**Kick-off: remote-controlled tracked flail mulcher, 800 mm cut**

Our dealers serve councils, contractors and landowners who still send people onto steep banks with brush cutters. They want a radio-controlled tracked mulcher that keeps the operator off the slope.

**Work**
- 800 mm cut through grass, bramble and woody stems to 25 mm, with blade tips at 40 m/s or more.
- Cutting height adjustable from the transmitter, at least from 35 to 180 mm. The cutter must ride over bumps by itself.
- 4 km/h on the level. It climbs 20° continuously and 30° for short stretches.
- An hour of hard cutting on one fill or charge.
- Mean ground pressure below 25 kPa.

**Size and supply**
- It passes a 1.2 m gate and fits a trailer bay 2.0 m long and 1.1 m high.
- Target mass is 338 kg, on which the trailer package is planned.
- Travel power is 3,000 W in all. Any electrical traction system is 48 V nominal, so that dealers' mechanics may work on it.

**Safety and surroundings**
- The cutter stops within 5 s of a stop command. Loss of radio signal stops everything.
- It needs CE marking, including protection against thrown objects.
- Expect rain, dust, low branches, pressure washing and winter storage in an unheated shed.

**Business**
- We plan 300 machines a year at a middle price. Cost matters, but a breakdown on a bank costs a dealer more than a better bearing does.
- Dealers repair with ordinary hand tools and want wearing parts that they can buy locally.
- We have cutting, forming, machining, welding and painting in house, and regular suppliers of castings, forgings, mouldings, pressings, rubber, gears, hydraulics, engines and electrics.

**Design reasoning**

**What the bank asks for**

Power comes first. For mulching I allow about 20 kW per metre of cut, so 800 mm needs 16 kW. Travel takes up to 3 kW more. An hour of that from lithium batteries is 19 kWh, or about 127 kg of cells at 150 Wh/kg, on a machine meant to weigh 338 kg. A 19 kW petrol V-twin with silencer and clutch weighs under half that, so the cutter gets an engine.

Travel could be hydrostatic. That adds a pump, oil tank, cooler and proportional valves, and the radio would still have to steer the valves electrically. Two 48 V servo gearmotors of 1,500 W take the receiver's commands through an electronic driver, and their brakes close when current fails. A 2.5 kW generator on the engine feeds them. At full output it leaves the cutter 48 × 377 − 2,500 = 15.6 kW before losses, short of the 16 kW, so the control must slow the tracks in the heaviest cutting. Four 12 V, 17 Ah lead-acid blocks cover the peaks.

**Shafts that all lie crosswise**

The flail rotor lies across the machine. If the crankshaft does too, belts can do all the work; an engine set lengthwise would need a bevel gearbox. The engine therefore sits across the hull, with batteries and electrics behind it and the head in front.

The head must rise and fall, and this settles the drive. A single belt from crankshaft to rotor would see its centre distance change by 8 mm over the lift, which is about 15 mm of belt. A jockey set by a screw can't follow that. I put a cross shaft exactly on the lift axis: one belt stage ends there, the next begins, and neither changes length.

The engine's torque peaks at 52 Nm. On 150 mm pulleys at 3,600 rpm the belts run at 28 m/s and pull 52 / 0.075 = 693 N. With 1.4 for shock each stage must carry 27 kW. I estimate 10 kW per XPB belt, so two fall short and each stage gets three. The belt maker's table must confirm this. The second stage runs from 150 to 190 mm, which gives 2,840 rpm at the rotor and 66 Nm; I design for 67 Nm.

Each stage has a 160 mm jockey on the backs of its slack runs, moved by a jack screw. With the jockey off, the endless belts have enough slack to go on without moving a shaft. The rollers are aluminium and grow more than steel when warm, so the turning outer rings are pressed in 0.04 mm tight and the bearings have C4 clearance.

An electromagnetic clutch-brake sits on the crankshaft. Without current it releases the belts and brakes them with 16 Nm. For an estimated inertia of 0.110 kg m², stopping takes 0.110 × 377 / 16 = 2.6 s.

**The head**

Sixteen pairs of Y-blades stand 48 mm apart on a 90 × 4 tube. Each pair sweeps 80 mm, so together they cover 800 mm with ample overlap. The tips run at R150, which gives 45 m/s. One pair weighs about 0.3 kg and pulls on its bolt with 0.295 × 0.106 × 298² = 2.8 kN. Between lugs 17.5 mm apart at their centres that bends the M12 bolt with at most 2,780 × 17.5 / 4 = 12,200 Nmm, or 130 MPa at the thread's root, against a yield of 640 MPa. Blows from stones are to be tested. The blades swing on steel bushes 11 mm long between lugs 11.5 mm apart. The lugs are drilled in line after welding, the journals are ground between centres, and the rotor is then balanced.

Two arms carry the head on 16 mm pins in bronze bushes. An estimated 95 kg at 0.34 m needs 95 × 9.81 × 0.34 / 0.104 = 3.0 kN from the screw actuator, and slightly more higher up; it gives 6 kN. At rest I design for 10 kN of shock, and its self-locking screw holds 12 kN. The pin then sees 10,000 / (2 × 201) = 25 MPa of shear and at most 10,000 × 30 / 4 / 395 = 190 MPa of bending; C45 yields above 300 MPa. The actuator's pin lies in slots with 18 mm of travel, so the head can ride up 10° on its skids without moving the screw.

Eight hinged flaps close the front. A tube behind them stops them at 30° inward, about 43 mm clear of the tips; the tube itself clears them by 22 mm.

**Tracks and their torque**

At 389 kg, my estimate for this design, a 20° climb with 8% rolling resistance needs 3,816 × (0.342 + 0.075) = 1,590 N. On a sprocket of 101 mm pitch radius that is 80 Nm a side. Each gearmotor gives 4.8 × 25 × 0.78 = 93 Nm continuously and 186 Nm at peak; 30° needs 110 Nm.

At peak the track pulls 1.84 kN on a sprocket that hangs 53.5 mm outside its bearing. Before track tension that is 98 Nm, or 64 MPa of bending in the 25 mm C45 axle, besides 61 MPa of shear from the torque. Track tension, the keyway's notch and fatigue must be added to this sum before release. The 6205 bearing sits in a turned housing, centred in the same bore as the reducer. A 6 mm doubler takes the moment into the floor and rear wall.

The 140 mm rubber tracks run on three road wheels and an idler a side. An M16 screw on top of each frame moves the idler up to 40 mm back for fitting the track and 40 mm forward for its stretch, within reach of a spanner.

**Making three hundred a year**

This volume doesn't pay for large castings or press tools. The hull is laser-cut and folded sheet: a 3 mm S235 pan with 4 mm S355 sides, welded over hollow-section cross beams. The head has 5 mm S355 sides and a 3 mm folded hood. The large weldments are powder coated, so tapped holes are masked. Most guards are 1.5 mm DC01 and come off with screws. The cage is straight 28 mm tube, sawn, coped and mitred, and keeps branches off the engine. The tank's cap and the aerial stand 75 and 30 mm above its rails, where branches would catch them. The rear posts therefore rise to 1,014 mm and carry a high bar, from which three bars slope down to the front cross bar, two over the tank and one over the aerial. A branch lying across them clears the cap by 38 mm. Each bar hangs on two M8 bolts and comes off for the tank.

The tank halves are the exception. They are drawn from 1 mm sheet and seam welded, because a folded tank would have far more seam to keep tight. Axles, hubs and pulleys are turned; the cross shaft is sawn from ground bar. Bearings and belts are bought in common sizes; tracks, clutch and all electrics but the control board are bought too.

**Wiring, assembly and service**

Most of the electrics sit on one zinc-plated tray, wired on the bench. Looms leave through grommets, and those to starter, generator and actuator run along the floor in rubber-lined clips. A stop button or lost signal opens the contactor, releases the clutch and cuts the ignition. Fuel runs by gravity through tap and filter to the engine's pump.

The welded hull first receives wheels and gearmotors, then actuator and generator. The finished head is pinned on, followed by batteries, tray and engine. Cage, tank, the bars over it and the tracks come last. The starter battery comes out from above, with the top of its box off. The traction batteries slide forward through the bulkhead, but their way up past the rear cylinder is tight and must be tried.

**Check against the brief**

- Cut: met, 800 mm. Stems to 25 mm: to be tested.
- Tip speed: met, 45 m/s.
- Cutting height: met, 29 to 220 mm. At the lowest setting the skids stand only 2 mm above level ground.
- Riding over bumps: met up to about 60 mm, by the 10° of float.
- Speed: met, 4.6 km/h.
- Slopes: torque met at 20° and 30°. At full speed 20° takes about 2.6 kW, more than the generator supplies, so a long climb must go a little slower. Grip, tipping and the engine's lubrication are to be tested.
- One hour's work: the tank holds about 10 litres, against some 7.7 l/h at full load. To be tested.
- Ground pressure: met on estimated mass, 3,816 N / (2 × 0.14 × 0.706 m²) = 19 kPa.
- Gate and trailer: met. Width is 1,062 mm and height 1,014 mm. Length is 1,685 mm with the head level, and at most about 1,790 mm with the flaps swung forward.
- Mass: missed. I estimate 389 kg against 338 kg, so the trailer package must be checked again. Will the buyer plan it for 389 kg plus the flaps still to come behind the head? Otherwise at least 389 − 338 = 51 kg must come out.
- Electrical system: met, 48 V and 3,000 W. The rectifier passes only 2.4 kW, so long full-power travel drains the batteries.
- Cutter stop: 2.6 s estimated, to be tested. Stop on signal loss: provided, to be tested.
- CE marking: missed. Protection against thrown objects is my main worry. The back of the head is open below the hood, with neither roller nor skirt. Hinged steel flaps must close it, stopped short of the blades as in front, and short of the tracks and the lift gear behind. Their length and thickness, their rod's place beside the belt case and the gap for the mulch have to be worked out; whether the mulch still gets out has to be tried. These flaps hold up release, and the model that follows doesn't have them.
- Weather and washing: sealed bearings and drained floors, to be tested. The electrics' box has open vent slots, which need a baffle against the jet. Winter storage: not shown. Flat batteries freeze, so how they are kept charged, and what is done with the petrol, must be settled. Driving forward, low branches ride over the tank and the aerial on the cage's sloping bars, though twigs can still hang down between these. In reverse a branch's end can still come in below the high bar and strike the tank; another bar between the rear posts must stop it, and isn't drawn yet. The radio's range has to be tried under the bars and past the steel tank, which stands 23 mm higher than the aerial beside it.
- Dealer repair: met for belts and flange bearings, missed for blades, which come off with spanners but must be ordered from us. The rotor must take a blade that local shops stock; its bolt, lugs, tip radius and balance have to be worked out anew, and the model doesn't have it. Sprockets, skids, flail bushes and the lift arms' bronze bushes are our own parts too: we must find stock ones or ask the buyer whether dealers may order them. Local supply of the tracks has to be checked. Wheel, jockey and sprocket axle bearings need a press, so we supply dealers with spare wheels with bearings and axle fitted, and spare jockeys and axle housings with bearings. Lock nuts on the jack screws would leave a spanner only about 15° of swing in the belt case, so medium thread locker holds these screws, put on afresh at each setting.
- Price: not costed; the parts list must be priced before release.

design.py (build123d, millimetres) builds the pieces and their assembly, and ends with product, the parts list, where each made piece names the folder of its shop programs. Its other words: bodies: what moves as one, the first standing still; joins: how the copies of a body hold; joints: a tree, each at 0 in the pose drawn; stops: copies that meet at the end of a range; loops: pins that close a linkage; couples: gears, screws, belts and cables; cables: drawn only; order: each copy with the way it comes from, and how far; show: about six seconds of the product at work; yearly: how many are made in a year; spec: the ratings, loads, sizes and flows of such a product; drives: what moves each axis; tools: tool points with their payload. Part 1 of 5:

FILE: design.py
"""Remote-controlled tracked flail mulcher.

x runs to the machine's right, y forward from the rear cage posts, z up from the ground.
A plate that stands along the machine is drawn flat, with y and z as its own X and Y.
The plates of the flail head are drawn about the rotor's axis, the engine about its crankshaft.
"""
import math

from build123d import *


SIDES = (-1, 1)
LEFT, RIGHT, BACK, FRONT, DOWN, UP = (-1, 0, 0), (1, 0, 0), (0, -1, 0), (0, 1, 0), (0, 0, -1), (0, 0, 1)
CUT = Mode.SUBTRACT

# Fasteners and bearings, to their standards
PITCH = {3: 0.5, 4: 0.7, 5: 0.8, 6: 1, 8: 1.25, 10: 1.5, 12: 1.75, 16: 2}
CLEAR = {3: 3.4, 4: 4.5, 5: 5.5, 6: 6.6, 8: 9, 10: 11, 12: 13, 16: 17}
FLATS = {5: 8, 6: 10, 8: 13, 10: 16, 12: 18, 16: 24}
HEX_HEAD = {6: 4, 8: 5.3, 10: 6.4, 12: 7.5, 16: 10}
LOCK_NUT = {5: (4.7, 6.2), 6: (5.2, 7), 8: (6.8, 9.2), 10: (8.4, 11.4), 12: (10.8, 14.4)}
CLINCH = {6: (8.7, 0.9, 11, 4), 8: (10.5, 1.4, 12.7, 5.5)}  # self-clinching nuts: hole, shank, outside, height
BUTTON_HEAD = {4: (7.6, 2.2), 5: (9.5, 2.75), 6: (10.5, 3.3)}
B6205, B6003 = (25, 33.6, 52, 15), (17, 22.8, 35, 10)  # bore, inner ring, outside, width
KEY_W, KEY_H, KEY_SEAT, HUB_SEAT = 8, 7, 4, 3.3  # DIN 6885 A, for shafts of 22 to 30
LEAD_IN, SEAT_GRIP, JOURNAL_GRIP, SLIP = 1, 0.02, 0.01, 0.02  # bearing seats are N7, journals k6, keyed seats g6

# Hull
HULL_X, HULL_REAR, HULL_FRONT, HULL_BOTTOM = 266, -45, 970, 174
SIDE_T, PAN_T, LUG_T = 4, 3, 8
WALL_X, FLOOR_Z, REAR_WALL = HULL_X - SIDE_T, HULL_BOTTOM + PAN_T, HULL_REAR + PAN_T
CHIN, CHIN_RUN, CHIN_TONGUE = 35, 40, 68
DOUBLER_T, DOUBLER_FRONT, DOUBLER_TOP, SOCKET_HOLE = 6, 200, 370, 26
DECK_X, DECK_Z = 360, 400
BEAM_W, BEAM_H, BEAM_WALL = 40, 60, 3
END_BEAMS_Y, TRACK_BEAMS_Y = (55, 900), (385, 720)
TOW_X, TOW_R, TOW_HOLE = (119, 170), 33, 20
BULKHEAD_X, BULKHEAD_TOP, BULKHEAD_SCREWS = 145, 420, [(-120, 402), (120, 402)]
DRAIN_D, POST_DRAIN_D, DRAINS = 20, 10, [(-230, -15), (230, -15), (-230, 860), (0, 860)]

# Rear box
BOX_FRONT, BOX_SEAM, BOX_TOP, BOX_T = 195, 496, 575, 2
HINGE, HINGE_X, HINGE_L, HINGE_GAP = (83, 575.5), 170, 60, 3
LID_SLOPE, LID_LIP, LID_OPENS = 12, 20, 180.6
HANDLE_SPAN, HANDLE_H, HANDLE_D, HANDLE_R, HANDLE_AT = 100, 32, 8, 14, 113
LATCH_X, LATCH_Z, LATCH_SCREWS, KEEPER_Z, LATCH_OPENS = 190, 499, (9, 17), 535, 120
KNOB_X, KNOB_Z = 206, 483
TOP_SCREWS = [(-60, 508), (60, 508)]
STOP_AT, KEY_AT, TOGGLE_AT, PANEL_HOLE = (45, 457), (125, 463), (8, 466), 22.5
SHUNT_X, SHUNT_Z, PACK_BOLT_Y, PACK_WASHER_T = 19, 288, -20, 1.6
ISOLATOR_AT, COAX_AT, COAX_HOLE = (10, 440), (20, 478), 16.5
BEACON_AT, BEACON_SCREWS = (312, 500), [(x, y) for x in (-35, 35) for y in (-42, 42)]
LEVER_AT, LEVER_LEAN, LEVER_THROW, LEVER_D, LEVER_ROD, LEVER_GATE_Z = (130, 425), 29, 40, 10, (18, 220), 486

TRAY_Z, TRAY_T, TRAY_X, TRAY_FRONT, TRAY_TOP = 378, 2, 260, BOX_FRONT - BOX_T, 520
LEDGE_X, LEDGE_T, LEDGE_SCREW_Y = 200, 6, -20
GUTTER_Y, GUTTER_Z, GUTTER_T = (58, 108), 552, 1.5
BATTERY, PACK_PLAY, PACK_RAIL_H, PACK_WINDOW = (77, 181, 167), 2, 25, (100, 372)  # the play takes up the spread of the cases
BATTERY_PITCH = BATTERY[0] + PACK_PLAY
BATTERIES_Y = [PACK_BOLT_Y + 4 + PACK_PLAY / 2 + (k + 0.5) * BATTERY_PITCH for k in range(4)]
PACK_BOLTS_Y = (PACK_BOLT_Y, PACK_BOLT_Y + 8 + PACK_PLAY + 4 * BATTERY_PITCH)
PACK_BAR_W, PAD_T, PAD_SQUEEZE, TAPE_T, TAPE_W, TAPE_Z = 30, 4, 0.6, 3, 10, (2, 13)
STARTER, STARTER_X = (87, 150, 145), 190
STARTER_REAR = TRAY_FRONT - 2 * TRAY_T - STARTER[1]
CLAMP_FOOT = 30
DRIVER_AT, DRIVER_SCREWS = (10, 110), [(x, y) for x in (-80, 80) for y in (-45, 45)]
RECTIFIER_AT, RECTIFIER_SCREWS = (-70, 0), [(-45, 0), (45, 0)]
CONTACTOR_AT, CONTACTOR_SCREWS = (45, 0), [(-34, 0), (34, 0)]
RECEIVER_AT, RECEIVER_SCREWS = (-175, 45), [(-24, 0), (24, 0)]
BOARD_AT, BOARD, BOARD_T, STANDOFF = (-170, 120), (140, 80), 1.6, 10
BOARD_SCREWS = [(x, y) for x in (-65, 0, 65) for y in (-35, 35)]
PLUGS = {"supply": (-50, -32), "actuator": (-28, -32), "engine": (14, -32), "contactor": (33, -32), "clutch": (52, -32),
         "beacon": (-52, 33), "receiver": (18, 33), "driver": (42, 33)}
DRIVER_POSTS, RECTIFIER_POSTS, CONTACTOR_POSTS = (-75, -45, 5, 40, 70), (-30, 0, 30), (-14, 14)
GROMMET_D, FLOOR_GROMMET, LOOM_Z, LOOMS_X = 40, (-155, -5), 465, (-146, -98, -35, 15, 62, 110)
WALL_GROMMETS = [(x, LOOM_Z) for x in LOOMS_X]
VENT_W, VENT_PITCH = 6, 14
CLIP_BAND, CLIP_TAB, CLIPS_Y, LOOM_CLIP, CABLE_CLIP = 2, 9, (450, 610), (-146, 20), (116, 8)  # place across the floor, bore
CLIP_BOLTS = [(x + s * (bore / 2 + CLIP_BAND + CLIP_TAB), y) for s, (x, bore) in zip(SIDES, (LOOM_CLIP, CABLE_CLIP)) for y in CLIPS_Y]

# Tracks: 140 wide, 35 links of 63.5
TRACK_X, TRACK_W, TRACK_T, TREAD_H, LINKS, LINK_PITCH = 368, 140, 14, 14, 35, 63.5
GUIDE_IN, GUIDE_OUT, GUIDE_H = 8, 20, 20
ROLLER_R, IDLER_R, TEETH = 65, 97, 10
ROLLER_Z, IDLER_Z = TREAD_H + TRACK_T + ROLLER_R, TREAD_H + TRACK_T + IDLER_R
ROLLERS_Y, IDLER_Y, SPROCKET_AT = (127, 393, 659), 833, (95, 252)
SPROCKET_R, SPROCKET_T = TEETH * LINK_PITCH / math.tau, 12
FRAME_W, FRAME_T, FRAME_BOTTOM, FRAME_FRONT = 128, 4, 66, 885
HUB_D, HUB_L, DISC_T, ROLLER_DISC, IDLER_DISC = 65, 78, 8, 31, 22
FORK_T, FORK_W, FORK_PLAY, FORK_ROOT, FORK_NOSE = 5, 90, 0.5, -135, -90
SLIDE_D, SLIDE_RIM, TENSION = 20, 3, 40
SCREW_Z, SCREW_LUG_Y, SCREW_LUG_T, SCREW_NUT_Y, SCREW_NUT_T, THIN_NUT = 199, 488, 12, 562, 16, 8

REDUCER_W, QUILL_L, WORM_CENTRES, REDUCER_PCD, REDUCER_PILOT, REGISTER_L = 103, 112, 63, 95, 80, 3
REDUCER_X = WALL_X - DOUBLER_T - REDUCER_W / 2
AXLE_D, AXLE_IN, AXLE_KEYS, AXLE_KEY_L = 25, 144, (205, 350), 40
RING_GROOVE, RING_GROOVE_D, RING_T = 1.3, 23.9, 1.2  # DIN 471
AXLE_BEARING_X, HOUSING_FLANGE, HOUSING_SPIGOT = 307, 10, 6.5
SPROCKET_PCD, SPROCKET_PILOT, SPROCKET_HUB_END = 68, 40, TRACK_X + SPROCKET_T / 2 + 1
WASHER_T, LOCK_WASHER_T = 5, 2.5

# Engine, generator and first belt stage
CRANK_AT, CRANK_HEIGHT, CRANK_D, CRANK_KEY, PTO_FACE, CRANK_END = (510, 426), 134, 28.575, 6.35, 95, 207
ENGINE_FEET, FOOT_T = [(x, y) for x in (-75, 45) for y in (-82, 82)], 18
PTO_PCD, PTO_THREAD = 92, 18  # the 3-5/8 inch bolt circle of SAE J609
CYLINDERS = [(-1, -60), (1, -35)]  # way along y, place along the crankshaft
SILENCER_AT, SILENCER_R = (165, 241), 68
COOLER_FACE, COOLER_THREAD, COOLER_SCREWS = -252, 18, [(-248, 207), (-248, -20)]
BED_T, BED_L, BED_X, BED_H = 4, 290, (-120, 90), CRANK_AT[1] - CRANK_HEIGHT - FLOOR_Z
GENERATOR_AT, GENERATOR_R, GENERATOR_X = (804, 375), 95, (-150, 100)
GENERATOR_PLATE_T, GENERATOR_BOLT_R, GENERATOR_BOLTS, GENERATOR_SWING = 5, 78, (270, 30, 150), (-7, 12)
B_BELT, A_BELT = (16.3, 13, 3.5, 17.5), (12.7, 10, 2.8, 13.8)  # XPB and XPA: top width, height, top over the datum line, depth of the groove
BELT_ANGLE, GROOVE_PITCH, BELTS = 34, 19, 3
CLUTCH_R, PULLEY_R, ROTOR_PULLEY_R, SMALL_PULLEY_R, CLUTCH_STAY_R = 75, 75, 95, 50, 95
PULLEY_OVERHANG, PULLEY_W, PULLEY_RIM, PULLEY_BORE_L, PULLEY_KEY_L = 8, 61, 30, 38, 28
SMALL_PULLEY_X, SMALL_PULLEY_W, A_BELT_X = 100, 35, 124
GUARD_REAR, GUARD_H = 364, 140
GUARD_SCREWS, GUARD_T = [(300, 440), (300, 800)], 1.5
GUARD_BACK_Y, GUARD_BACK_Z, GUARD_GROMMET_X = (350, 692), 312, 227
NOSE_X, NOSE_FRONT, NOSE_TOP, NOSE_SLOT, NOSE_SCREWS = 203, 1030, 442, 86, [(920, 422), (955, 422)]

# Jockeys, on the backs of the slack runs of both main belt stages
JOCKEY_R, JOCKEY_HUB, JOCKEY_TRAVEL = 80, 26, (-12, 20)  # 11 of belt to let out, 21 to take up
ROTOR_JOCKEY_AT, ENGINE_JOCKEY_AT = (-250, 0), (756, 316)  # from the rotor's axis, and on the hull
JOCKEY_POST_W, JOCKEY_POST_TOP = 64, 365
JOCKEY_GRIP, JOCKEY_JOURNAL = 0.04, B6003[0] - SLIP  # the turning outer rings sit in R7, as the aluminium grows when warm; the standing inner rings slide on
JOCKEY_GROOVE, JOCKEY_GROOVE_D, JOCKEY_RING_T, JOCKEY_PLAY = 1.1, 16.2, 1, 0.1  # DIN 471
JACK_AT, JACK_H, JACK_T, JACK_L = 33, 14, 12, 70

# Cage and tank
CAGE_X, CAGE_L, CAGE_Z, CAGE_D, CAGE_WALL = 340, 865, 840, 28, 2
CAGE_CORNER, CAGE_SLOPE, CAGE_BARS_Y = 740, 49, (335, 722)
CAGE_KNEE = CAGE_Z - (CAGE_L - CAGE_CORNER) * math.tan(math.radians(CAGE_SLOPE))
TAB_T, TANK_Y, TANK_T = 4, 167, 1
TANK_Z = CAGE_Z + CAGE_D / 2 + TAB_T + TANK_T
TANK_BODY, TANK_RIM, TANK_UPPER, TANK_LOWER = (364, 284), (430, 324), 48, 62
TANK_BOLTS = [(x, y) for x in (-200, 200) for y in (-135, 135)]
NECK_D, GAUGE_AT, GAUGE_D, OUTLET_AT, OUTLET_HOLE = 60, (75, -45), 30, (140, -80), 12
HOSE_D, NIPPLE_D, NIPPLE_L, BARB_D, HOSE_CLIP_W = 8, 5.5, 14, 6.2, 6  # for 5 x 8 hose
AERIAL_AT = (270, 270)
CAGE_TOP, BRANCH_X, BRANCH_END, BRANCH_PIN, BRANCH_PLAY = 1000, (-100, 100, AERIAL_AT[0]), 17, 34, 0.3  # bars that lead branches over the tank and the aerial
BRANCH_SLOPE, BRANCH_L = math.degrees(math.atan2(CAGE_TOP - CAGE_Z, CAGE_BARS_Y[1])), math.hypot(CAGE_TOP - CAGE_Z, CAGE_BARS_Y[1])

PIVOT_AT, ARMS_X, ARM_T, FORK_GAP, PIN_D, BUSH_D = (940, 340), (-170, 70), 12, 22, 16, 22
LIFT_ARM, LIFT_RANGE, ACTUATOR_X, ACTUATOR_L, FLOAT = 104, (-6.5, 21), -50, 250, 18
ROD_EYE = (PIVOT_AT[0], PIVOT_AT[1] - LIFT_ARM)
CASE_EYE = (ROD_EYE[0] - ACTUATOR_L, ROD_EYE[1])

# Flail head; places are measured forward and up from the rotor's axis
ROTOR_AT, HEAD_X, HEAD_T, HOOD_T = (1330, 222), 448, 5, 3
HEAD_IN = HEAD_X - HEAD_T
PIVOT = (PIVOT_AT[0] - ROTOR_AT[0], PIVOT_AT[1] - ROTOR_AT[1])
CASE_ANGLE = math.degrees(math.atan2(PIVOT[1], PIVOT[0]))
HOOD_BACK, HOOD_TOP = -224, 220
HOOD_LINE = [(278, 68), (225, 83), (170, 168), (40, HOOD_TOP), (-182, HOOD_TOP), (HOOD_BACK, 163), (HOOD_BACK, 44), (-198, -65)]
HEAD_BEAM, HEAD_BEAM_Z = 50, 48
COVER, COVER_AT, COVER_SCREWS = (800, 130, 16), -104, [(x, y) for x in (-378, 378) for y in (-42, 42)]
UNIT_SIDE, UNIT_BOLTS, UNIT_FLANGE, INSERT_BACK, UNIT_REACH, SHAFT_D = 108, 83, 13, 2, 40, 30  # UCF206
SKID_CENTRE, SKID_R, SKID_T, SKID_W, SKID_ARC = (-UNIT_BOLTS / 2, 150), 330, 6, 55, (-17, -124)
SKID_TABS = [(-32.5, 292), (-56.5, 292), (-108, 255)]  # angle and radius of each bolt
PUSH_FOOT, PUSH_LEAN, PUSH_H, PUSH_D, PUSH_R, PUSH_RAILS = (124, 92), 28, 353, 22, 45, (136, 247)
SOCKET, SOCKET_WALL, SOCKET_CORNER, SOCKET_L, SOCKET_BOLTS, PUSH_HOLE = 28, 2.5, 4, 88, (20, 68), 8.5
PUSH_X = HEAD_X + SOCKET / 2
FLAP_ROD_AT, FLAP_ROD_L, FLAP_ROD_HOLE, FLAPS, FLAP_DROP, HANGER_T = (240, 40), 926, 10.5, 8, 160, 4
FLAP_SWING, FLAP_STOP_DROP = 30, 105
FLAP_PITCH = (2 * HEAD_IN + HANGER_T) / FLAPS
ROTOR_D, ROTOR_WALL, ROTOR_L, STUB_D, STUB_IN, ROTOR_DISCS = 90, 4, 784, 35, 280, (284, 381)
PLUG_WELDS, PLUG_WELD_D, WEIGHT_X = 4, 8, 380
STATIONS, STATION_PITCH, PAIR_STEP, FLAIL_PIN_R = 16, 48, 45, 70
FLAIL_LUG_T, FLAIL_GAP, FLAIL_BUSH_L, FLAIL_BUSH_D, FLAIL_BORE = 6, 11.5, 11, 18, 12.5
BLADE_W, BLADE_T, BLADE_SHANK, BLADE_LEG, BLADE_SPLAY, BLADE_BEVEL, BLADE_LAND = 40, 5, 37, 56, 40, 30, 1  # the tips sweep R150, 30 above the skids' soles
SHREDDING_R = 165
BRACKET_X = 230
CASE_R, CASE_ROTOR_R, CASE_DEPTH, CASE_T, CASE_BOLTS, SPACER_D, SPACER_WALL = 98, 112, 98, 1.5, [(-355, 20), (-115, 60)], 14, 2


# ---------------------------------------------------------------- sketches and features that many pieces share

def polar(radius, angle, centre=(0, 0)):
    return centre[0] + radius * math.cos(math.radians(angle)), centre[1] + radius * math.sin(math.radians(angle))


def outline(*corners):
    """A face through corners (x, y) or (x, y, corner radius)."""
    points, runs = [Vector(c[0], c[1]) for c in corners], []
    for k, corner in enumerate(corners):
        here = points[k]
        back, on = (points[k - 1] - here).normalized(), (points[(k + 1) % len(points)] - here).normalized()
        radius, half = corner[2] if len(corner) > 2 else 0, math.radians(back.get_angle(on)) / 2
        reach = radius / math.tan(half)
        crown = here + (back + on).normalized() * (radius / math.sin(half) - radius) if radius else None
        runs.append((here + back * reach, crown, here + on * reach))
    edges = []
    for (start, crown, end), following in zip(runs, runs[1:] + runs[:1]):
        if crown is not None:
            edges.append(Edge.make_three_point_arc(start, crown, end))
        if (following[0] - end).length > 1e-6:
            edges.append(Edge.make_line(end, following[0]))
    face = Face(Wire(edges))
    return face if face.normal_at().Z > 0 else -face


def folded(thickness, radius, *line):
    """The section of a bent sheet: the metal lies left of the line, and radius is the inside of each bend."""
    points = [Vector(*p) for p in line]
    ways = [(b - a).normalized() for a, b in zip(points, points[1:])]
    near, far = [], []
    for point, before, after in zip(points, ways[:1] + ways, ways + ways[-1:]):
        turn = before.cross(after).Z
        inner = point + Vector(0, 0, 1).cross(before + after) * (thickness / (1 + before.dot(after)))
        radii = (0, 0) if abs(turn) < 1e-9 else (radius + thickness, radius) if turn > 0 else (radius, radius + thickness)
        near.append((point.X, point.Y, radii[0]))
        far.append((inner.X, inner.Y, radii[1]))
    return outline(*near, *reversed(far))


def leaving_angle(wheel, following):
    """Where a belt that runs anticlockwise leaves one wheel (x, y, radius) for the next."""
    dx, dy = following[0] - wheel[0], following[1] - wheel[1]
    return math.degrees(math.atan2(dy, dx) - math.acos((wheel[2] - following[2]) / math.hypot(dx, dy)))


def belt_path(wheels, grow=0):
    """The taut line round wheels (x, y, radius), listed anticlockwise, from where it meets the first. One with a negative radius runs on its back."""
    edges = []
    for k, wheel in enumerate(wheels):
        following = wheels[(k + 1) % len(wheels)]
        meet, leave = leaving_angle(wheels[k - 1], wheel), leaving_angle(wheel, following)
        wrap = (leave - meet) % math.copysign(360, wheel[2])
        arc = [polar(wheel[2] + grow, meet + wrap * share, wheel) for share in (0, 0.5, 1)]
        edges += [Edge.make_three_point_arc(*arc), Edge.make_line(arc[2], polar(following[2] + grow, leave, following))]
    return Wire(edges)


def holes(diameter, *places):
    """Round holes in the open sketch."""
    with Locations(*places):
        Circle(diameter / 2, mode=CUT)


def block(xs, ys, zs, radius=0, along=Axis.Z, mode=Mode.ADD):
    """A block between limits, with the edges along one axis rounded."""
    (x0, x1), (y0, y1), (z0, z1) = sorted(xs), sorted(ys), sorted(zs)
    solid = Solid.make_box(x1 - x0, y1 - y0, z1 - z0, Plane((x0, y0, z0)))
    add(solid.fillet(radius, solid.edges().filter_by(along)) if radius else solid, mode=mode)


def boss(diameter, start, way, length, mode=Mode.ADD):
    add(Solid.make_cylinder(diameter / 2, length, Plane(start, z_dir=way)), mode=mode)


def drill(diameter, start, way, depth):
    boss(diameter, start, way, depth, CUT)


def turn(*profile, mode=Mode.ADD):
    """Revolves a profile of (radius, z) about Z."""
    revolve(Plane.XZ * outline(*profile), Axis.Z, mode=mode)


def turned_boss(*profile):
    """Like turn, but at each of the open locations."""
    add(Solid.revolve(Plane.XZ * outline(*profile), 360, Axis.Z))


def tap_depths(size):
    """Thread and full drill depth of a blind tapped hole."""
    return 2 * size + 2, 2 * size + 2 + 3 * PITCH[size]


def tapped_end(size, z, inward):
    """A blind tapped hole on the axis, from the end face at z."""
    thread, drilled = tap_depths(size)
    core = (size - PITCH[size]) / 2
    profile = [(0, 0), (size / 2, 0), (size / 2, thread), (core, thread), (core, drilled), (0, drilled + 0.364 * core)]
    turn(*[(r, z + inward * depth) for r, depth in profile], mode=CUT)


def key_seat(shaft, middle, length, width=KEY_W, depth=KEY_SEAT):
    """A round-ended keyway on the +X side of a shaft along Z."""
    with BuildSketch(Plane((shaft / 2 - depth, 0, middle), x_dir=UP, z_dir=RIGHT)) as seat:
        SlotOverall(length, width)
    extrude(seat.sketch, depth + 1, mode=CUT)


def keyed_bore(shaft, zs, width=KEY_W, depth=HUB_SEAT):
    (low, high), r, c = zs, shaft / 2, LEAD_IN / 2
    turn((0, low), (r + c, low), (r, low + c), (r, high - c), (r + c, high), (0, high), mode=CUT)
    block((0, shaft / 2 + depth), (-width / 2, width / 2), zs, mode=CUT)


def vee(belt, radius, z, depth):
    """The section of a V-belt, or of its groove, whose datum line has that radius."""
    top, foot = radius + belt[2], belt[0] / 2 - depth * math.tan(math.radians(BELT_ANGLE / 2))
    return [(top, z - belt[0] / 2), (top, z + belt[0] / 2), (top - depth, z + foot), (top - depth, z - foot)]


def groove(belt, radius, z):
    """An ISO 4183 V-groove."""
    turn(*vee(belt, radius, z, belt[3]), mode=CUT)


def facing(at, way, x_dir=None):
    """A place whose Z points along way."""
    return Location(Plane(at, x_dir=x_dir or (RIGHT if abs(way[0]) < 0.5 else FRONT), z_dir=way))


def upright(x, y=0, z=0):
    """The place of a plate that stands along the machine; its thickness runs to the right from x."""
    return facing((x, y, z), RIGHT)


def across(y, x=0, z=0):
    """The place of a plate that stands across the machine; its thickness runs back from y."""
    return facing((x, y, z), BACK)


# ---------------------------------------------------------------- hull

REDUCER_SCREWS = [polar(REDUCER_PCD / 2, 45 + 90 * k) for k in range(4)]
CHIN_FOOT, CHIN_TOP, CHIN_ANGLE = (HULL_FRONT - CHIN_RUN, HULL_BOTTOM), (HULL_FRONT, HULL_BOTTOM + CHIN), math.degrees(math.atan2(CHIN, CHIN_RUN))
CLUTCH_STAY_AT = (CRANK_AT[0], CRANK_AT[1] - CLUTCH_STAY_R)


def hull_side_outline():
    return outline((HULL_REAR, HULL_BOTTOM), CHIN_FOOT, CHIN_TOP, (HULL_FRONT, DECK_Z),
                   (BOX_FRONT, DECK_Z, 4), (BOX_FRONT, BOX_SEAM), (HULL_REAR, BOX_SEAM))


def reducer_seat(play=0.4):
    with Locations(SPROCKET_AT):
        holes(REDUCER_PILOT + play, (0, 0))
        holes(CLEAR[8], *REDUCER_SCREWS)


def jockey_slot(at, angle, width):
    """Cuts the slot along which a jockey is pushed toward its belts."""
    with Locations(polar(sum(JOCKEY_TRAVEL) / 2, angle, at)):
        SlotCenterToCenter(JOCKEY_TRAVEL[1] - JOCKEY_TRAVEL[0], width, rotation=angle, mode=CUT)


def make_left_hull_side():
    with BuildPart() as part:
        with BuildSketch():
            add(hull_side_outline())
            reducer_seat()
            holes(PANEL_HOLE, STOP_AT, KEY_AT)
            holes(12.5, TOGGLE_AT)
        extrude(amount=SIDE_T)
    return part.part


def make_right_hull_side():
    with BuildPart() as part:
        with BuildSketch():
            add(hull_side_outline())
            reducer_seat()
            holes(8.4, LEVER_AT)
            holes(PANEL_HOLE, ISOLATOR_AT)
            holes(COAX_HOLE, COAX_AT)
            holes(CLEAR[10], CLUTCH_STAY_AT)
            jockey_slot(ENGINE_JOCKEY_AT, 90, SOCKET_HOLE)  # a socket reaches the jockey's bolt through it
            with Locations(PIVOT_AT):
                SlotCenterPoint((40, 0), (0, 0), SHAFT_D + 12, mode=CUT)  # the cross shaft comes in from the front
        extrude(amount=SIDE_T)
    return part.part


def make_side_doubler():
    """Takes the overhung sprocket's moment to the floor and the rear wall. Reducer and axle housing are both centred in its bore."""
    with BuildPart() as part:
        with BuildSketch():
            add(outline((REAR_WALL, FLOOR_Z, 8), (DOUBLER_FRONT, FLOOR_Z), (DOUBLER_FRONT, DOUBLER_TOP, 50), (REAR_WALL, DOUBLER_TOP)))
            reducer_seat(0)
        extrude(amount=DOUBLER_T)
    return part.part


def make_pan():
    """Rear wall, floor and chin in one sheet; the chin runs on under the belts."""
    with BuildPart() as part:
        extrude(Plane.YZ * folded(PAN_T, PAN_T, (HULL_REAR, BOX_SEAM), (HULL_REAR, HULL_BOTTOM), CHIN_FOOT, CHIN_TOP), WALL_X, both=True)
        extrude(Plane.YZ.offset(GENERATOR_X[1]) * folded(PAN_T, PAN_T, CHIN_TOP, polar(CHIN_TONGUE, CHIN_ANGLE, CHIN_TOP)), WALL_X - GENERATOR_X[1])
        for s in SIDES:
            drill(CLEAR[5], (s * SHUNT_X, HULL_REAR, SHUNT_Z), FRONT, PAN_T)
            drill(CLEAR[6], (s * KNOB_X, HULL_REAR, KNOB_Z), FRONT, PAN_T)
        for y in PACK_BOLTS_Y:
            drill(CLEAR[8], (0, y, HULL_BOTTOM), UP, PAN_T)
        for place in CLIP_BOLTS:
            drill(CLEAR[6], (*place, HULL_BOTTOM), UP, PAN_T)
        for place in [*[(x, CRANK_AT[0] + y) for x, y in ENGINE_FEET], (BRACKET_X - JACK_H, ENGINE_JOCKEY_AT[0])]:
            drill(SOCKET_HOLE, (*place, HULL_BOTTOM), UP, PAN_T)  # a socket reaches the engine's bolts and the jack screw through these
        for place in DRAINS:
            drill(DRAIN_D, (*place, HULL_BOTTOM), UP, PAN_T)  # rain and washing water leave at both ends of the floor
        drill(POST_DRAIN_D, ((BRACKET_X + HEAD_T + WALL_X) / 2, ENGINE_JOCKEY_AT[0], HULL_BOTTOM), UP, PAN_T)  # drains the jockey's post
    return part.part


def make_front_wall():
    """Keeps the mulch out of the hull; the lift arms and levers pass through it."""
    foot, notch = polar(PAN_T, CHIN_ANGLE + 90, CHIN_TOP)[1], (ACTUATOR_X - 28, ACTUATOR_X + 28)
    with BuildPart() as part:
        with BuildSketch():
            add(outline((-WALL_X, foot), (notch[0], foot), (notch[0], PIVOT_AT[1] - 35, 6), (notch[1], PIVOT_AT[1] - 35, 6), (notch[1], foot),
                        (GENERATOR_X[1], foot), (GENERATOR_X[1], DECK_Z), (-WALL_X, DECK_Z)))
            with Locations(*[(x, PIVOT_AT[1] - 3) for x in ARMS_X]):
                RectangleRounded(FORK_GAP + 2, 94, 4, mode=CUT)
        extrude(amount=PAN_T)
    return part.part


def deck_outline():
    return outline((HULL_X, HULL_REAR), (DECK_X, HULL_REAR + 15, 20), (DECK_X, CAGE_L + 20, 20), (HULL_X, HULL_FRONT - 10))


def make_left_deck():
    with BuildPart() as part:
        with BuildSketch():
            add(deck_outline())
            holes(CLEAR[10], (CAGE_X, 0), (CAGE_X, CAGE_L))
            with Locations(BEACON_AT):
                holes(CLEAR[5], *BEACON_SCREWS)
        extrude(amount=SIDE_T)
    return part.part


def make_right_deck():
    with BuildPart() as part:
        with BuildSketch():
            add(deck_outline())
            holes(CLEAR[10], (CAGE_X, 0), (CAGE_X, CAGE_L))
            holes(CLEAR[6], *GUARD_SCREWS)
        extrude(amount=SIDE_T)
    return part.part


def make_bulkhead():
    """A portal: the traction batteries slide out forward through it."""
    half, lintel = PACK_WINDOW
    with BuildPart() as part:
        with BuildSketch():
            add(outline((-BULKHEAD_X, FLOOR_Z), (-half, FLOOR_Z), (-half, lintel, 10), (half, lintel, 10), (half, FLOOR_Z), (BULKHEAD_X, FLOOR_Z),
                        (BULKHEAD_X, BULKHEAD_TOP, 10), (-BULKHEAD_X, BULKHEAD_TOP, 10)))
            holes(CLEAR[6], *BULKHEAD_SCREWS)
        extrude(amount=PAN_T)
    return part.part


def make_ledge():
    with BuildPart() as part:
        extrude(Plane.YZ * folded(LEDGE_T, LEDGE_T, (36, 0), (0, 0), (0, -36)), 20, both=True)
        drill(6, (0, LEDGE_SCREW_Y - REAR_WALL, 0), DOWN, LEDGE_T)
    return part.part


def box_tube(width, height, wall, length):
    """Cold-formed hollow section along X, about its middle."""
    with BuildSketch(Plane.YZ) as section:
        RectangleRounded(width, height, 2 * wall)
        RectangleRounded(width - 2 * wall, height - 2 * wall, wall, mode=CUT)
    extrude(section.sketch, length / 2, both=True)


END_BEAM_L, END_BEAM_SLANT, TRACK_BEAM_L = 2 * WALL_X - 20, 18, 2 * TRACK_X - FRAME_W


def make_end_beam():
    """The rear one carries the tow lugs, the front one the lugs of the head."""
    with BuildPart() as part:
        box_tube(BEAM_W, BEAM_H, BEAM_WALL, END_BEAM_L + BEAM_H)
        for s in SIDES:
            across_x, down_z = polar(1, END_BEAM_SLANT)
            split(bisect_by=Plane((s * END_BEAM_L / 2, 0, 0), z_dir=(-s * across_x, 0, down_z)))
    return part.part


def make_track_beam():
    with BuildPart() as part:
        box_tube(BEAM_W, BEAM_H, BEAM_WALL, TRACK_BEAM_L)
    return part.part


SILL_W, SILL_Y = 52, (60, FRAME_FRONT)


def make_sill():
    """Closes the gap between the hull's side and a track frame."""
    with BuildPart() as part:
        block((-SILL_W / 2, SILL_W / 2), SILL_Y, (0, PAN_T))
    return part.part


def make_gusset():
    with BuildPart() as part:
        extrude(outline((0, 0), (SILL_W - 5, 0), (SILL_W - 5, 5), (5, 67), (0, 67)), SIDE_T)
    return part.part


def make_tow_lug():
    with BuildPart() as part:
        with BuildSketch():
            beam_face = END_BEAMS_Y[0] - BEAM_W / 2
            add(outline((beam_face, TOW_R), (-TOW_R, TOW_R), (-TOW_R, -TOW_R, TOW_R), (beam_face, -TOW_R, TOW_R - 8)))
            holes(TOW_HOLE, (0, 0))
        extrude(amount=LUG_T)
    return part.part


def make_engine_bed():
    half = BED_L / 2
    with BuildPart() as part:
        extrude(Plane.YZ.offset(BED_X[0]) * folded(BED_T, BED_T, (half, 0), (half, BED_H), (-half, BED_H), (-half, 0)), BED_X[1] - BED_X[0])
        for place in ENGINE_FEET:
            drill(CLEAR[10], (*place, BED_H), DOWN, BED_T)
    return part.part


def make_bed_cheek():
    """Closes an end of the bed against the belts' pull; its toe stands on a track beam."""
    half, toe = BED_L / 2, TRACK_BEAMS_Y[1] - BEAM_W / 2 + 5 - CRANK_AT[0]
    with BuildPart() as part:
        extrude(outline((-half, 0), (toe, 0), (toe, 12), (half + 10, 48, 15), (half, BED_H - 2, 8), (-half, BED_H - 2, 8)), PAN_T)
    return part.part


GENERATOR_HOLES = [polar(GENERATOR_BOLT_R, a) for a in GENERATOR_BOLTS]


def make_generator_plate():
    """The generator swings about its lowest bolt to tighten its belt. The plate walls the belts in; its flange stays it against the hull's side."""
    t, floor, back, front = GENERATOR_PLATE_T, FLOOR_Z - GENERATOR_AT[1], -125, HULL_FRONT - GENERATOR_AT[0]
    with BuildPart() as part:
        with BuildSketch(Plane.YZ):
            add(outline((back + 3 * t, floor), (front - CHIN_RUN - 2, floor), (front, floor + CHIN + 1.5), (front, 85, 10), (back + 3 * t, 85, 10)))
            holes(CLEAR[6], *[(y - GENERATOR_AT[0], z - GENERATOR_AT[1]) for y, z in NOSE_SCREWS])
            holes(CLEAR[10], GENERATOR_HOLES[0])
            SlotCenterPoint((-4, 60), (-4, 0), 56, mode=CUT)
            pivot = GENERATOR_HOLES[0]
            for hole in GENERATOR_HOLES[1:]:
                reach, way = math.dist(hole, pivot), math.degrees(math.atan2(hole[1] - pivot[1], hole[0] - pivot[0]))
                SlotArc(Edge.make_three_point_arc(*[polar(reach, way + swing, pivot) for swing in (GENERATOR_SWING[0], 0, GENERATOR_SWING[1])]), CLEAR[10], mode=CUT)
        extrude(amount=t)
        extrude(Plane.XY.offset(floor) * folded(t, t + 1, (0, back + 3 * t), (0, back), (WALL_X - GENERATOR_X[1], back)), 60)
    return part.part


def make_jockey_post():
    """A channel on the floor and the right side; it carries the jockey of the engine's belts."""
    half, reach = JOCKEY_POST_W / 2, WALL_X - BRACKET_X
    with BuildPart() as part:
        extrude(Plane.XY.offset(FLOOR_Z) * folded(HEAD_T, HEAD_T + 1, (reach, half), (0, half), (0, -half), (reach, -half)), JOCKEY_POST_TOP - FLOOR_Z)
        with BuildSketch(Plane.YZ):
            with Locations((0, ENGINE_JOCKEY_AT[1] + sum(JOCKEY_TRAVEL) / 2)):
                SlotCenterToCenter(JOCKEY_TRAVEL[1] - JOCKEY_TRAVEL[0], CLEAR[10], rotation=90)
        extrude(amount=HEAD_T, mode=CUT)
    return part.part


def make_pivot_lug():
    """Its foot bridges the floor from a track beam to the front beam."""
    floor, tail = FLOOR_Z - PIVOT_AT[1], TRACK_BEAMS_Y[1] - 5 - PIVOT_AT[0]
    with BuildPart() as part:
        with BuildSketch():
            add(outline((tail, floor), (-15, floor), (32, 28, 25), (-20, 28, 25), (-70, floor + 55, 30), (tail, floor + 12)))
            holes(PIN_D + 0.3, (0, 0))
        extrude(amount=LUG_T)
    return part.part


def make_actuator_lug():
    """Its back is welded to the engine bed's wall, and its toe stands on a track beam. The heel is clipped for the bed's own weld."""
    floor, back, clip = FLOOR_Z - CASE_EYE[1], CRANK_AT[0] + BED_L / 2 - CASE_EYE[0], 5
    with BuildPart() as part:
        with BuildSketch():
            add(outline((back, floor + clip), (back + clip, floor), (55, floor), (20, floor + 18, 8), (20, 22, 20), (back, 22)))
            holes(PIN_D + 0.3, (0, 0))
        extrude(amount=LUG_T)
    return part.part


# ---------------------------------------------------------------- track units

def make_track_frame():
    """A channel, open downward, with a notch for the sprocket and a window and two open slots for the idler."""
    half, top, rear = FRAME_W / 2, HULL_BOTTOM, 42
    with BuildPart() as part:
        section = folded(FRAME_T, FRAME_T, (half, FRAME_BOTTOM), (half, top), (-half, top), (-half, FRAME_BOTTOM))
        extrude(Plane.XZ.offset(-FRAME_FRONT) * section, FRAME_FRONT - rear)
        with BuildSketch(Plane.YZ):
            add(outline((rear, top), (rear, top - 22), (95, FRAME_BOTTOM, 14), (FRAME_FRONT, FRAME_BOTTOM, 16), (FRAME_FRONT, top)))
            holes(CLEAR[16], *[(y, ROLLER_Z) for y in ROLLERS_Y])
            SlotCenterPoint((FRAME_FRONT, IDLER_Z), (IDLER_Y - TENSION, IDLER_Z), SLIDE_D + 0.4, mode=CUT)
        extrude(amount=half, both=True, mode=Mode.INTERSECT)
        block((-24, 24), (0, 180), (top - FRAME_T, top), 8, mode=CUT)
        window = FORK_W / 2 + FORK_PLAY
        block((-window, window), (650, FRAME_FRONT + 20), (top - FRAME_T, top), 4, mode=CUT)
    return part.part


WHEEL_SEAT = B6205[2] - SEAT_GRIP


def make_wheel_hub(stock=0):
    """Stock is what the lathe leaves in the seats, which are bored when the discs are welded on."""
    r, seat, end, floor, c = HUB_D / 2, WHEEL_SEAT / 2, HUB_L / 2, HUB_L / 2 - B6205[3], LEAD_IN
    with BuildPart() as part:
        half = [(23, floor), (seat - stock, floor), (seat - stock, end - c - stock), (seat + c, end), (r - 0.5, end), (r, end - 0.5)]
        turn(*half, *[(x, -z) for x, z in reversed(half)])
    return part.part


def make_roller_disc():
    with BuildPart() as part:
        with BuildSketch():
            Circle(ROLLER_R)
            holes(HUB_D + 0.4, (0, 0))
            with PolarLocations(49, 6):
                Circle(7, mode=CUT)
        extrude(amount=DISC_T)
    return part.part


def make_idler_disc():
    with BuildPart() as part:
        with BuildSketch():
            Circle(IDLER_R)
            holes(HUB_D + 0.4, (0, 0))
            with PolarLocations(64, 6):
                Circle(20, mode=CUT)
        extrude(amount=DISC_T)
    return part.part


def collared_axle(bearing, collar, length):
    """An axle whose collar lies between the inner rings of two bearings."""
    r, end, c = (bearing[0] + JOURNAL_GRIP) / 2, length / 2, LEAD_IN
    half = [(0, end), (r - c, end), (r, end - c), (r, collar / 2), (bearing[0] / 2 + 2.5, collar / 2)]
    turn(*half, *[(x, -z) for x, z in reversed(half)])


ROLLER_AXLE_L, IDLER_AXLE_L, COLLAR_L = FRAME_W - 2 * FRAME_T, FORK_W - 2 * FORK_T, HUB_L - 2 * B6205[3]


def make_roller_axle():
    with BuildPart() as part:
        collared_axle(B6205, COLLAR_L, ROLLER_AXLE_L)
        for s in SIDES:
            tapped_end(16, s * ROLLER_AXLE_L / 2, -s)
    return part.part


WHEEL_SPACER_D = 30


def make_wheel_spacer():
    """Takes a road wheel's side load from the bearing to the frame."""
    with BuildPart() as part:
        round_tube(WHEEL_SPACER_D, CAGE_WALL, 0, (ROLLER_AXLE_L - HUB_L) / 2 - FORK_PLAY)
    return part.part


def make_idler_axle():
    with BuildPart() as part:
        collared_axle(B6205, COLLAR_L, IDLER_AXLE_L)
        for s in SIDES:
            tapped_end(12, s * IDLER_AXLE_L / 2, -s)
    return part.part


SADDLE_Z = HULL_BOTTOM + FORK_PLAY + FORK_T
SLIDE_L = (FRAME_W - FORK_W) / 2 + FORK_PLAY + SLIDE_RIM


def make_idler_fork():
    """Its tongue slides on the track frame, and its legs reach down to the idler's axle. Drawn about that axle."""
    half, top, root, nose = FORK_W / 2, SADDLE_Z - IDLER_Z, FORK_ROOT, FORK_NOSE
    with BuildPart() as part:
        extrude(Plane.XZ.offset(-20) * folded(FORK_T, FORK_T + 1, (half, -20), (half, top), (-half, top), (-half, -20)), 20 - root)
        with BuildSketch(Plane.YZ):
            add(outline((root, top), (root, 28), (-45, -20, 20), (20, -20, 18), (20, 20, 18), (-65, 20, 10), (nose, 30), (nose, top)))
            holes(CLEAR[12], (0, 0))
        extrude(amount=half, both=True, mode=Mode.INTERSECT)
        tip = SCREW_NUT_Y - IDLER_Y - 8
        extrude(Plane.XY.offset(top) * outline((-28, root), (-28, tip, 4), (28, tip, 4), (28, root)), -FORK_T)
    return part.part


SCREW_NUT_W = 40


def make_tension_lug():
    with BuildPart() as part:
        with BuildSketch():
            add(outline((-28, HULL_BOTTOM - SCREW_Z), (28, HULL_BOTTOM - SCREW_Z), (17, 20, 16), (-17, 20, 16)))
            holes(16.5, (0, 0))
        extrude(amount=SCREW_LUG_T)
    return part.part


def make_tension_nut():
    with BuildPart() as part:
        block((-SCREW_NUT_W / 2, SCREW_NUT_W / 2), (SADDLE_Z - SCREW_Z, 16), (0, SCREW_NUT_T))
        drill(16, (0, 0, 0), UP, SCREW_NUT_T)
    return part.part


def make_fork_rib():
    """Stiffens the tongue from the nut to the fork's nose."""
    length = IDLER_Y + FORK_NOSE - 3 - SCREW_NUT_Y - SCREW_NUT_T
    with BuildPart() as part:
        extrude(outline((0, 0), (length, 0), (length, 4), (length - 36, 16), (0, 16)), FORK_T)
    return part.part


SHOE_L = 30


def make_fork_shoe():
    """Runs under the frame's top, and keeps the screw from lifting the tongue."""
    with BuildPart() as part:
        extrude(outline((0, 0, 2), (0, -15), (SHOE_L, -15), (SHOE_L, 0, 2)), LUG_T)
    return part.part


def make_frame_rib():
    """Lies under the frame's top and takes the tension lug's moment."""
    with BuildPart() as part:
        extrude(outline((-80, 0), (-80, -8), (-20, -30), (20, -30), (80, -8), (80, 0)), LUG_T)
    return part.part


SLIDE_GAP = FRAME_T + 2 * FORK_PLAY


def make_slide_bush():
    """A spool, clamped to the fork by the idler's bolt; its neck runs in the frame's slot."""
    bore, neck, shoulder, end = CLEAR[12] / 2, SLIDE_D / 2, SLIDE_L - SLIDE_RIM - SLIDE_GAP, SLIDE_L - SLIDE_RIM
    with BuildPart() as part:
        turn((bore, 0), (14, 0), (14, shoulder), (neck, shoulder), (neck, end), (14, end), (14, SLIDE_L - 0.5), (13.5, SLIDE_L), (bore, SLIDE_L))
    return part.part


AXLE_L = SPROCKET_HUB_END - 1 - AXLE_IN
HUB_START = AXLE_BEARING_X + B6205[3]
RING_AT, COLLAR_AT = REDUCER_X - QUILL_L / 2 - RING_GROOVE - AXLE_IN, REDUCER_X + QUILL_L / 2 - AXLE_IN


def make_drive_axle():
    r, journal, c = (AXLE_D - SLIP) / 2, (AXLE_D + JOURNAL_GRIP) / 2, LEAD_IN
    collar, seat_end = (COLLAR_AT, AXLE_BEARING_X - AXLE_IN), HUB_START - AXLE_IN
    with BuildPart() as part:
        turn((0, 0), (r - c / 2, 0), (r, c / 2), (r, collar[0]), (15, collar[0]), (15, collar[1]), (journal, collar[1]), (journal, seat_end - c), (r, seat_end),
             (r, AXLE_L - c), (r - c, AXLE_L), (0, AXLE_L))
        tapped_end(10, AXLE_L, -1)
        turn((RING_GROOVE_D / 2, RING_AT), (r, RING_AT), (r, RING_AT + RING_GROOVE), (RING_GROOVE_D / 2, RING_AT + RING_GROOVE), mode=CUT)
        for x in AXLE_KEYS:
            key_seat(AXLE_D, x - AXLE_IN, AXLE_KEY_L)
    return part.part


def make_axle_housing():
    """Its spigot centres it in the side doubler, in line with the reducer; the lip keeps the 6205 bearing in."""
    seat, start, end, pilot = (B6205[2] - SEAT_GRIP) / 2, AXLE_BEARING_X - HULL_X, HUB_START - HULL_X, REDUCER_PILOT / 2 - SLIP
    with BuildPart() as part:
        turn((seat + 1, -HOUSING_SPIGOT), (pilot - 0.5, -HOUSING_SPIGOT), (pilot, 0.5 - HOUSING_SPIGOT), (pilot, 0), (57.5, 0), (57.5, HOUSING_FLANGE),
             (34, HOUSING_FLANGE), (34, end + 3), (33, end + 4), (23, end + 4), (23, end), (seat, end), (seat, start), (seat + 1, start - 2))
        for place in REDUCER_SCREWS:
            drill(CLEAR[8], (*place, 0), UP, HOUSING_FLANGE)
    return part.part


SPROCKET_SCREWS = [polar(SPROCKET_PCD / 2, 45 + 90 * k) for k in range(4)]
SPROCKET_HUB_L, SPROCKET_FACE, SPROCKET_FLANGE = SPROCKET_HUB_END - HUB_START, TRACK_X - SPROCKET_T / 2 - HUB_START, 14


def make_sprocket_hub():
    """Its nose bears on the inner ring of the 6205; the keyway runs open through it."""
    nose, pilot, face, back = 15.5, SPROCKET_PILOT / 2, SPROCKET_FACE, SPROCKET_FACE - SPROCKET_FLANGE
    with BuildPart() as part:
        turn((0, 0), (nose, 0), (nose, 6), (22, 9), (22, back), (43, back), (43, face), (pilot, face), (pilot, SPROCKET_HUB_L - 1), (pilot - 1, SPROCKET_HUB_L), (0, SPROCKET_HUB_L))
        keyed_bore(AXLE_D, (0, SPROCKET_HUB_L))
        for place in SPROCKET_SCREWS:
            drill(8, (*place, back), UP, SPROCKET_FLANGE)
    return part.part

def make_sprocket():
    """The track's drive bars lie in the round gullets."""
    with BuildPart() as part:
        with BuildSketch():
            Circle(SPROCKET_R + 3)
            with PolarLocations(SPROCKET_R + 6, TEETH, 180 / TEETH):
                Circle(19, mode=CUT)
            for k in range(5):
                SlotArc(Edge.make_three_point_arc(*[polar(64, 72 * k + a) for a in (-18, 0, 18)]), 18, mode=CUT)
            holes(SPROCKET_PILOT + 0.4, (0, 0))
            holes(CLEAR[8], *SPROCKET_SCREWS)
        extrude(amount=SPROCKET_T)
    return part.part


def make_end_washer():
    with BuildPart() as part:
        with BuildSketch():
            Circle(20)
            holes(CLEAR[10], (0, 0))
        extrude(amount=WASHER_T)
    return part.part


TRACK_WHEELS = [(*SPROCKET_AT, SPROCKET_R), (ROLLERS_Y[0], ROLLER_Z, ROLLER_R + TRACK_T / 2), (IDLER_Y, IDLER_Z, IDLER_R + TRACK_T / 2)]


def make_track():
    """Each link: a pocket for a sprocket tooth, a drive bar between two guide teeth, and two staggered tread lugs."""
    half, edge, path = TRACK_T / 2, TRACK_W / 2, belt_path(TRACK_WHEELS)
    lug = [(-16, edge), (-4, edge), (4, 34), (16, 30), (16, 8), (4, 8), (2, 18), (-12, 20), (-12, 31), (-8, 33)]

    def stations(phase):
        shares = [(k + phase) / LINKS for k in range(LINKS)]
        return Locations(*[Plane(path @ s, x_dir=path % s, z_dir=(path % s).cross(Vector(UP))) for s in shares])

    with BuildPart() as part:
        with BuildSketch():
            add(Face(belt_path(TRACK_WHEELS, half)))
            add(Face(belt_path(TRACK_WHEELS, -half)), mode=CUT)
        extrude(amount=edge, both=True)
        with stations(0):
            block((-19, 19), (-GUIDE_IN, GUIDE_IN), (-half - 6, half - 3), mode=CUT)
        with stations(0.5):
            tooth = outline((-17, -half + 2), (-4, -half - GUIDE_H), (4, -half - GUIDE_H), (17, -half + 2))
            add([Solid.extrude(Plane.XZ.offset(s * GUIDE_IN) * tooth, (0, -s * (GUIDE_OUT - GUIDE_IN), 0)) for s in SIDES])
            boss(18, (0, -GUIDE_IN, -4), FRONT, 2 * GUIDE_IN)
        for s, phase in zip(SIDES, (0.25, 0.75)):
            with stations(phase):
                add(Solid.extrude(Plane.XY.offset(half - 2.5) * outline(*[(x, s * y) for x, y in lug]), (0, 0, TREAD_H + 2.5)))
    return part.part


REDUCER_TAPS = [((x, y, s * REDUCER_W / 2), (0, 0, -s)) for x, y in REDUCER_SCREWS for s in SIDES]


def make_reducer():
    half = REDUCER_W / 2
    with BuildPart() as part:
        block((-72, 72), (-72, 102), (-43, 43), 14)
        boss(112, (0, 0, -half), UP, REDUCER_W)
        boss(74, (-80, WORM_CENTRES, 0), RIGHT, 165)
        boss(100, (85, WORM_CENTRES, 0), RIGHT, 10)
        boss(REDUCER_PILOT - 2 * SLIP, (0, 0, -half - REGISTER_L), UP, REDUCER_W + 2 * REGISTER_L)
        drill(40.2, (0, 0, -QUILL_L / 2), UP, QUILL_L)
        for at, way in REDUCER_TAPS:
            drill(8, at, way, 16)
    return part.part


def make_reducer_quill():
    with BuildPart() as part:
        Cylinder(20, QUILL_L)
        keyed_bore(AXLE_D, (-QUILL_L / 2, QUILL_L / 2))
    return part.part


def make_track_motor():
    """Finned stator, brake cover and plug."""
    with BuildPart() as part:
        fins = [corner for z in range(16, 112, 12) for corner in ((50, z), (46, z), (46, z + 6), (50, z + 6))]
        turn((0, 0), (50, 0), *fins, (50, 120), (45, 120), (45, 152, 6), (0, 152))
        boss(22, (0, 0, 135), RIGHT, 56)
    return part.part


# ---------------------------------------------------------------- engine, about its crankshaft

def cylinder_place(way, x):
    """Z runs up the bore; Y points to the upper side of the vee."""
    return Location(Plane((x, 0, 0), x_dir=(-way, 0, 0), z_dir=(0, way, 1)))


PTO_HOLES = [polar(PTO_PCD / 2, 45 + 90 * k) for k in range(4)]


def make_engine_block():
    with BuildPart() as part:
        half = [(70, FOOT_T - CRANK_HEIGHT), (80, -65, 20), (112, -20, 30), (112, 60, 30), (60, 125, 20)]
        extrude(Plane.YZ.offset(-135) * outline(*half, *[(-c[0], *c[1:]) for c in reversed(half)]), 135 + PTO_FACE - 8)
        block((-100, 70), (-116, 116), (-CRANK_HEIGHT, FOOT_T - CRANK_HEIGHT), 14)
        boss(110, (PTO_FACE - 8, 0, 0), RIGHT, 8)
        for way, x in CYLINDERS:
            with Locations(cylinder_place(way, x)):
                boss(100, (0, 0, 80), UP, 140)
                fin = outline(*[(u * 63, v * 62, 18) for u, v in ((-1, -1), (1, -1), (1, 1), (-1, 1))])
                add([Solid.extrude(Pos(0, 0, z) * fin, (0, 0, 4)) for z in range(135, 215, 13)])
                block((-65, 65), (-60, 60), (215, 270), 12)
        block((-135, 20), (-55, 55), (120, 274), 10, Axis.X)  # carburettor and manifold
        boss(76, (-135, 146, -10), RIGHT, 150)  # starter
        boss(44, (-135, 150, 45), RIGHT, 110)  # its solenoid
        boss(76, (-60, -146, -15), RIGHT, 90)  # oil filter
        boss(18, (70, -10, 110), UP, 195)  # dipstick tube
        for x, y in ENGINE_FEET:
            drill(10, (x, y, -CRANK_HEIGHT), UP, FOOT_T)
        drill(35.1, (0, 0, 0), RIGHT, PTO_FACE)
        for place in PTO_HOLES:
            drill(8, (PTO_FACE, *place), LEFT, PTO_THREAD)
    return part.part


CRANK_KEY_AT, CRANK_KEY_L = 152, 95


def make_crankshaft():  # 1-1/8 inch keyed power take-off
    with BuildPart() as part:
        turn((0, 0), (17.5, 0), (17.5, SMALL_PULLEY_X), (CRANK_D / 2, SMALL_PULLEY_X), (CRANK_D / 2, CRANK_END - 1), (CRANK_D / 2 - 1, CRANK_END), (0, CRANK_END))
        tapped_end(10, CRANK_END, -1)
        key_seat(CRANK_D, CRANK_KEY_AT, CRANK_KEY_L, CRANK_KEY, CRANK_KEY / 2)
    return part.part


SHROUD_FACE, GRILLE_R = -228, 146


def shroud_section(x, *half):
    """The blower housing: a round scroll below, shoulders over the cylinders above."""
    corners = [Vector(y, z) for y, z in half] + [Vector(-y, z) for y, z in reversed(half)]
    scroll = Edge.make_three_point_arc(corners[-1], (0, -corners[0].length), corners[0])
    return Plane.YZ.offset(x) * Face(Wire([*[Edge.make_line(a, b) for a, b in zip(corners, corners[1:])], scroll]))


def make_shroud():
    front = shroud_section(SHROUD_FACE, (134, -67), (160, 40), (150, 130), (112, 200), (92, 268))
    wide = [(136, -68), (220, 70), (220, 192), (178, 238), (112, 274)]
    with BuildPart() as part:
        loft([front, shroud_section(-185, *wide)], ruled=True)
        extrude(shroud_section(-185, *wide), 50, dir=RIGHT)
        panel = Plane.YZ.offset(SHROUD_FACE)
        extrude(panel * outline((-52, 152), (52, 152), (98, 232, 10), (88, 264, 8), (-88, 264, 8), (-98, 232, 10)), -10)
        extrude(panel.offset(-10) * outline((0, 180), (62, 218), (34, 234, 30), (-34, 234, 30), (-62, 218)), 1.5, mode=CUT)
        boss(34, (SHROUD_FACE - 8, -6, 190), LEFT, 9)  # key switch
        boss(20, (SHROUD_FACE - 10, -64, 240), LEFT, 12)  # choke knob
        block((SHROUD_FACE - 10, SHROUD_FACE - 4), (-5, 72), (246, 254), 3, Axis.X, CUT)
        block((SHROUD_FACE - 28, SHROUD_FACE - 4), (26, 34), (240, 260), 3, Axis.X)  # throttle lever
        drill(2 * GRILLE_R - 24, (SHROUD_FACE, 0, 0), RIGHT, 25)
        for s in SIDES:
            boss(13, (SHROUD_FACE, s * 75, 180), LEFT, 6)
            extrude(panel * outline((s * 62, 146, 2), (s * 146, 122, 4), (s * 152, 62, 2)), -3)  # creased cheeks
            for x in (-172, -150):
                boss(11, (x, s * 192, 217), (0, s * 46, 42), 9)  # screws of the shoulders
        block((-240, -205), (-280, -195), (-35, 218), 4, Axis.X)  # oil cooler
        for z in (90, 170):
            block((-210, -170), (-240, -190), (z, z + 14))
        for y, z in COOLER_SCREWS:
            boss(16, (COOLER_FACE, y, z), RIGHT, COOLER_THREAD)
            drill(6, (COOLER_FACE, y, z), RIGHT, COOLER_THREAD)
    return part.part


def make_fan_grille():
    with BuildPart() as part:
        turn((GRILLE_R, 0), (GRILLE_R - 4, 10), (116, 18), (112, 18), (112, 14), (GRILLE_R - 8, 7), (GRILLE_R - 8, 0))
        with Locations(*[Rot(0, 0, 90 + 8 * k) for k in range(45) if k % 9]):
            block((119, 136), (-4.5, 4.5), (0, 20), mode=CUT)
        with BuildSketch(Plane.XY.offset(14)):
            Circle(112)
            for r in range(108, 40, -12):
                Circle(r, mode=CUT)
                Circle(r - 8)
            with PolarLocations(70, 10):
                Rectangle(82, 4, rotation=24)
        extrude(amount=4)
        boss(64, (0, 0, 18), UP, 2)
        with PolarLocations(128, 5, 90):
            boss(12, (0, 0, 12), UP, 8)
    return part.part


def make_air_cleaner():
    with BuildPart() as part:
        with BuildSketch(Plane.XY.offset(10)):
            RectangleRounded(236, 204, 22)
        extrude(amount=62, taper=10)
        fillet(part.edges().group_by(Axis.Z)[-1], 10)
        block((-122, 122), (-106, 106), (0, 10), 24)
        block((-125, -108), (-62, 62), (18, 60), 6, Axis.X, CUT)
        for s in SIDES:
            block((-66, -44), (s * 88, s * 108), (4, 58), 4, Axis.X)  # clips
            block((-60, -50), (s * 104, s * 110), (16, 46), mode=CUT)
            block((-92, 92), (s * 48, s * 54), (70, 72), 2.5, mode=CUT)  # beads of the lid
    return part.part


def make_cleaner_latch():
    """A wire loop and its lever."""
    with BuildPart() as part:
        with BuildSketch():
            RectangleRounded(36, 48, 9)
            RectangleRounded(30, 42, 6, mode=CUT)
        extrude(amount=3)
        block((-6, 6), (-23, 12), (0, 4), 3)
    return part.part


def make_rocker_cover():
    """Drawn on the head's face."""
    with BuildPart() as part:
        block((-50, 50), (-55, 55), (0, 44), 16)
        fillet(part.edges().group_by(Axis.Z)[-1], 12)
        block((-56, 56), (-59, 59), (0, 6), 12)
        boss(30, (0, 22, 24), (0, 1, 1), 38)
        with GridLocations(94, 102, 2, 2):
            drill(16, (0, 0, 6), UP, 40)
            boss(10, (0, 0, 6), UP, 6)  # bolts
        for y in (-30, -12):
            block((-30, 30), (y, y + 5), (44, 45.5), 2)  # ribs
    return part.part


def make_oil_cap():
    with BuildPart() as part:
        turn((0, 0), (18, 0), (18, 3), (15, 3), (15, 9, 2), (0, 9))
        block((-13, 13), (-4, 4), (9, 28), 5, Axis.Y)
    return part.part


def nipple(z):
    """A barbed hose tail that points up from z."""
    r, end = NIPPLE_D / 2, z + NIPPLE_L
    turned_boss((0, z), (r, z), (r, end - 4), (BARB_D / 2, end - 4), (r - 0.4, end), (0, end))


PUMP_PORTS = [(24, FRONT), (-22, BACK)]
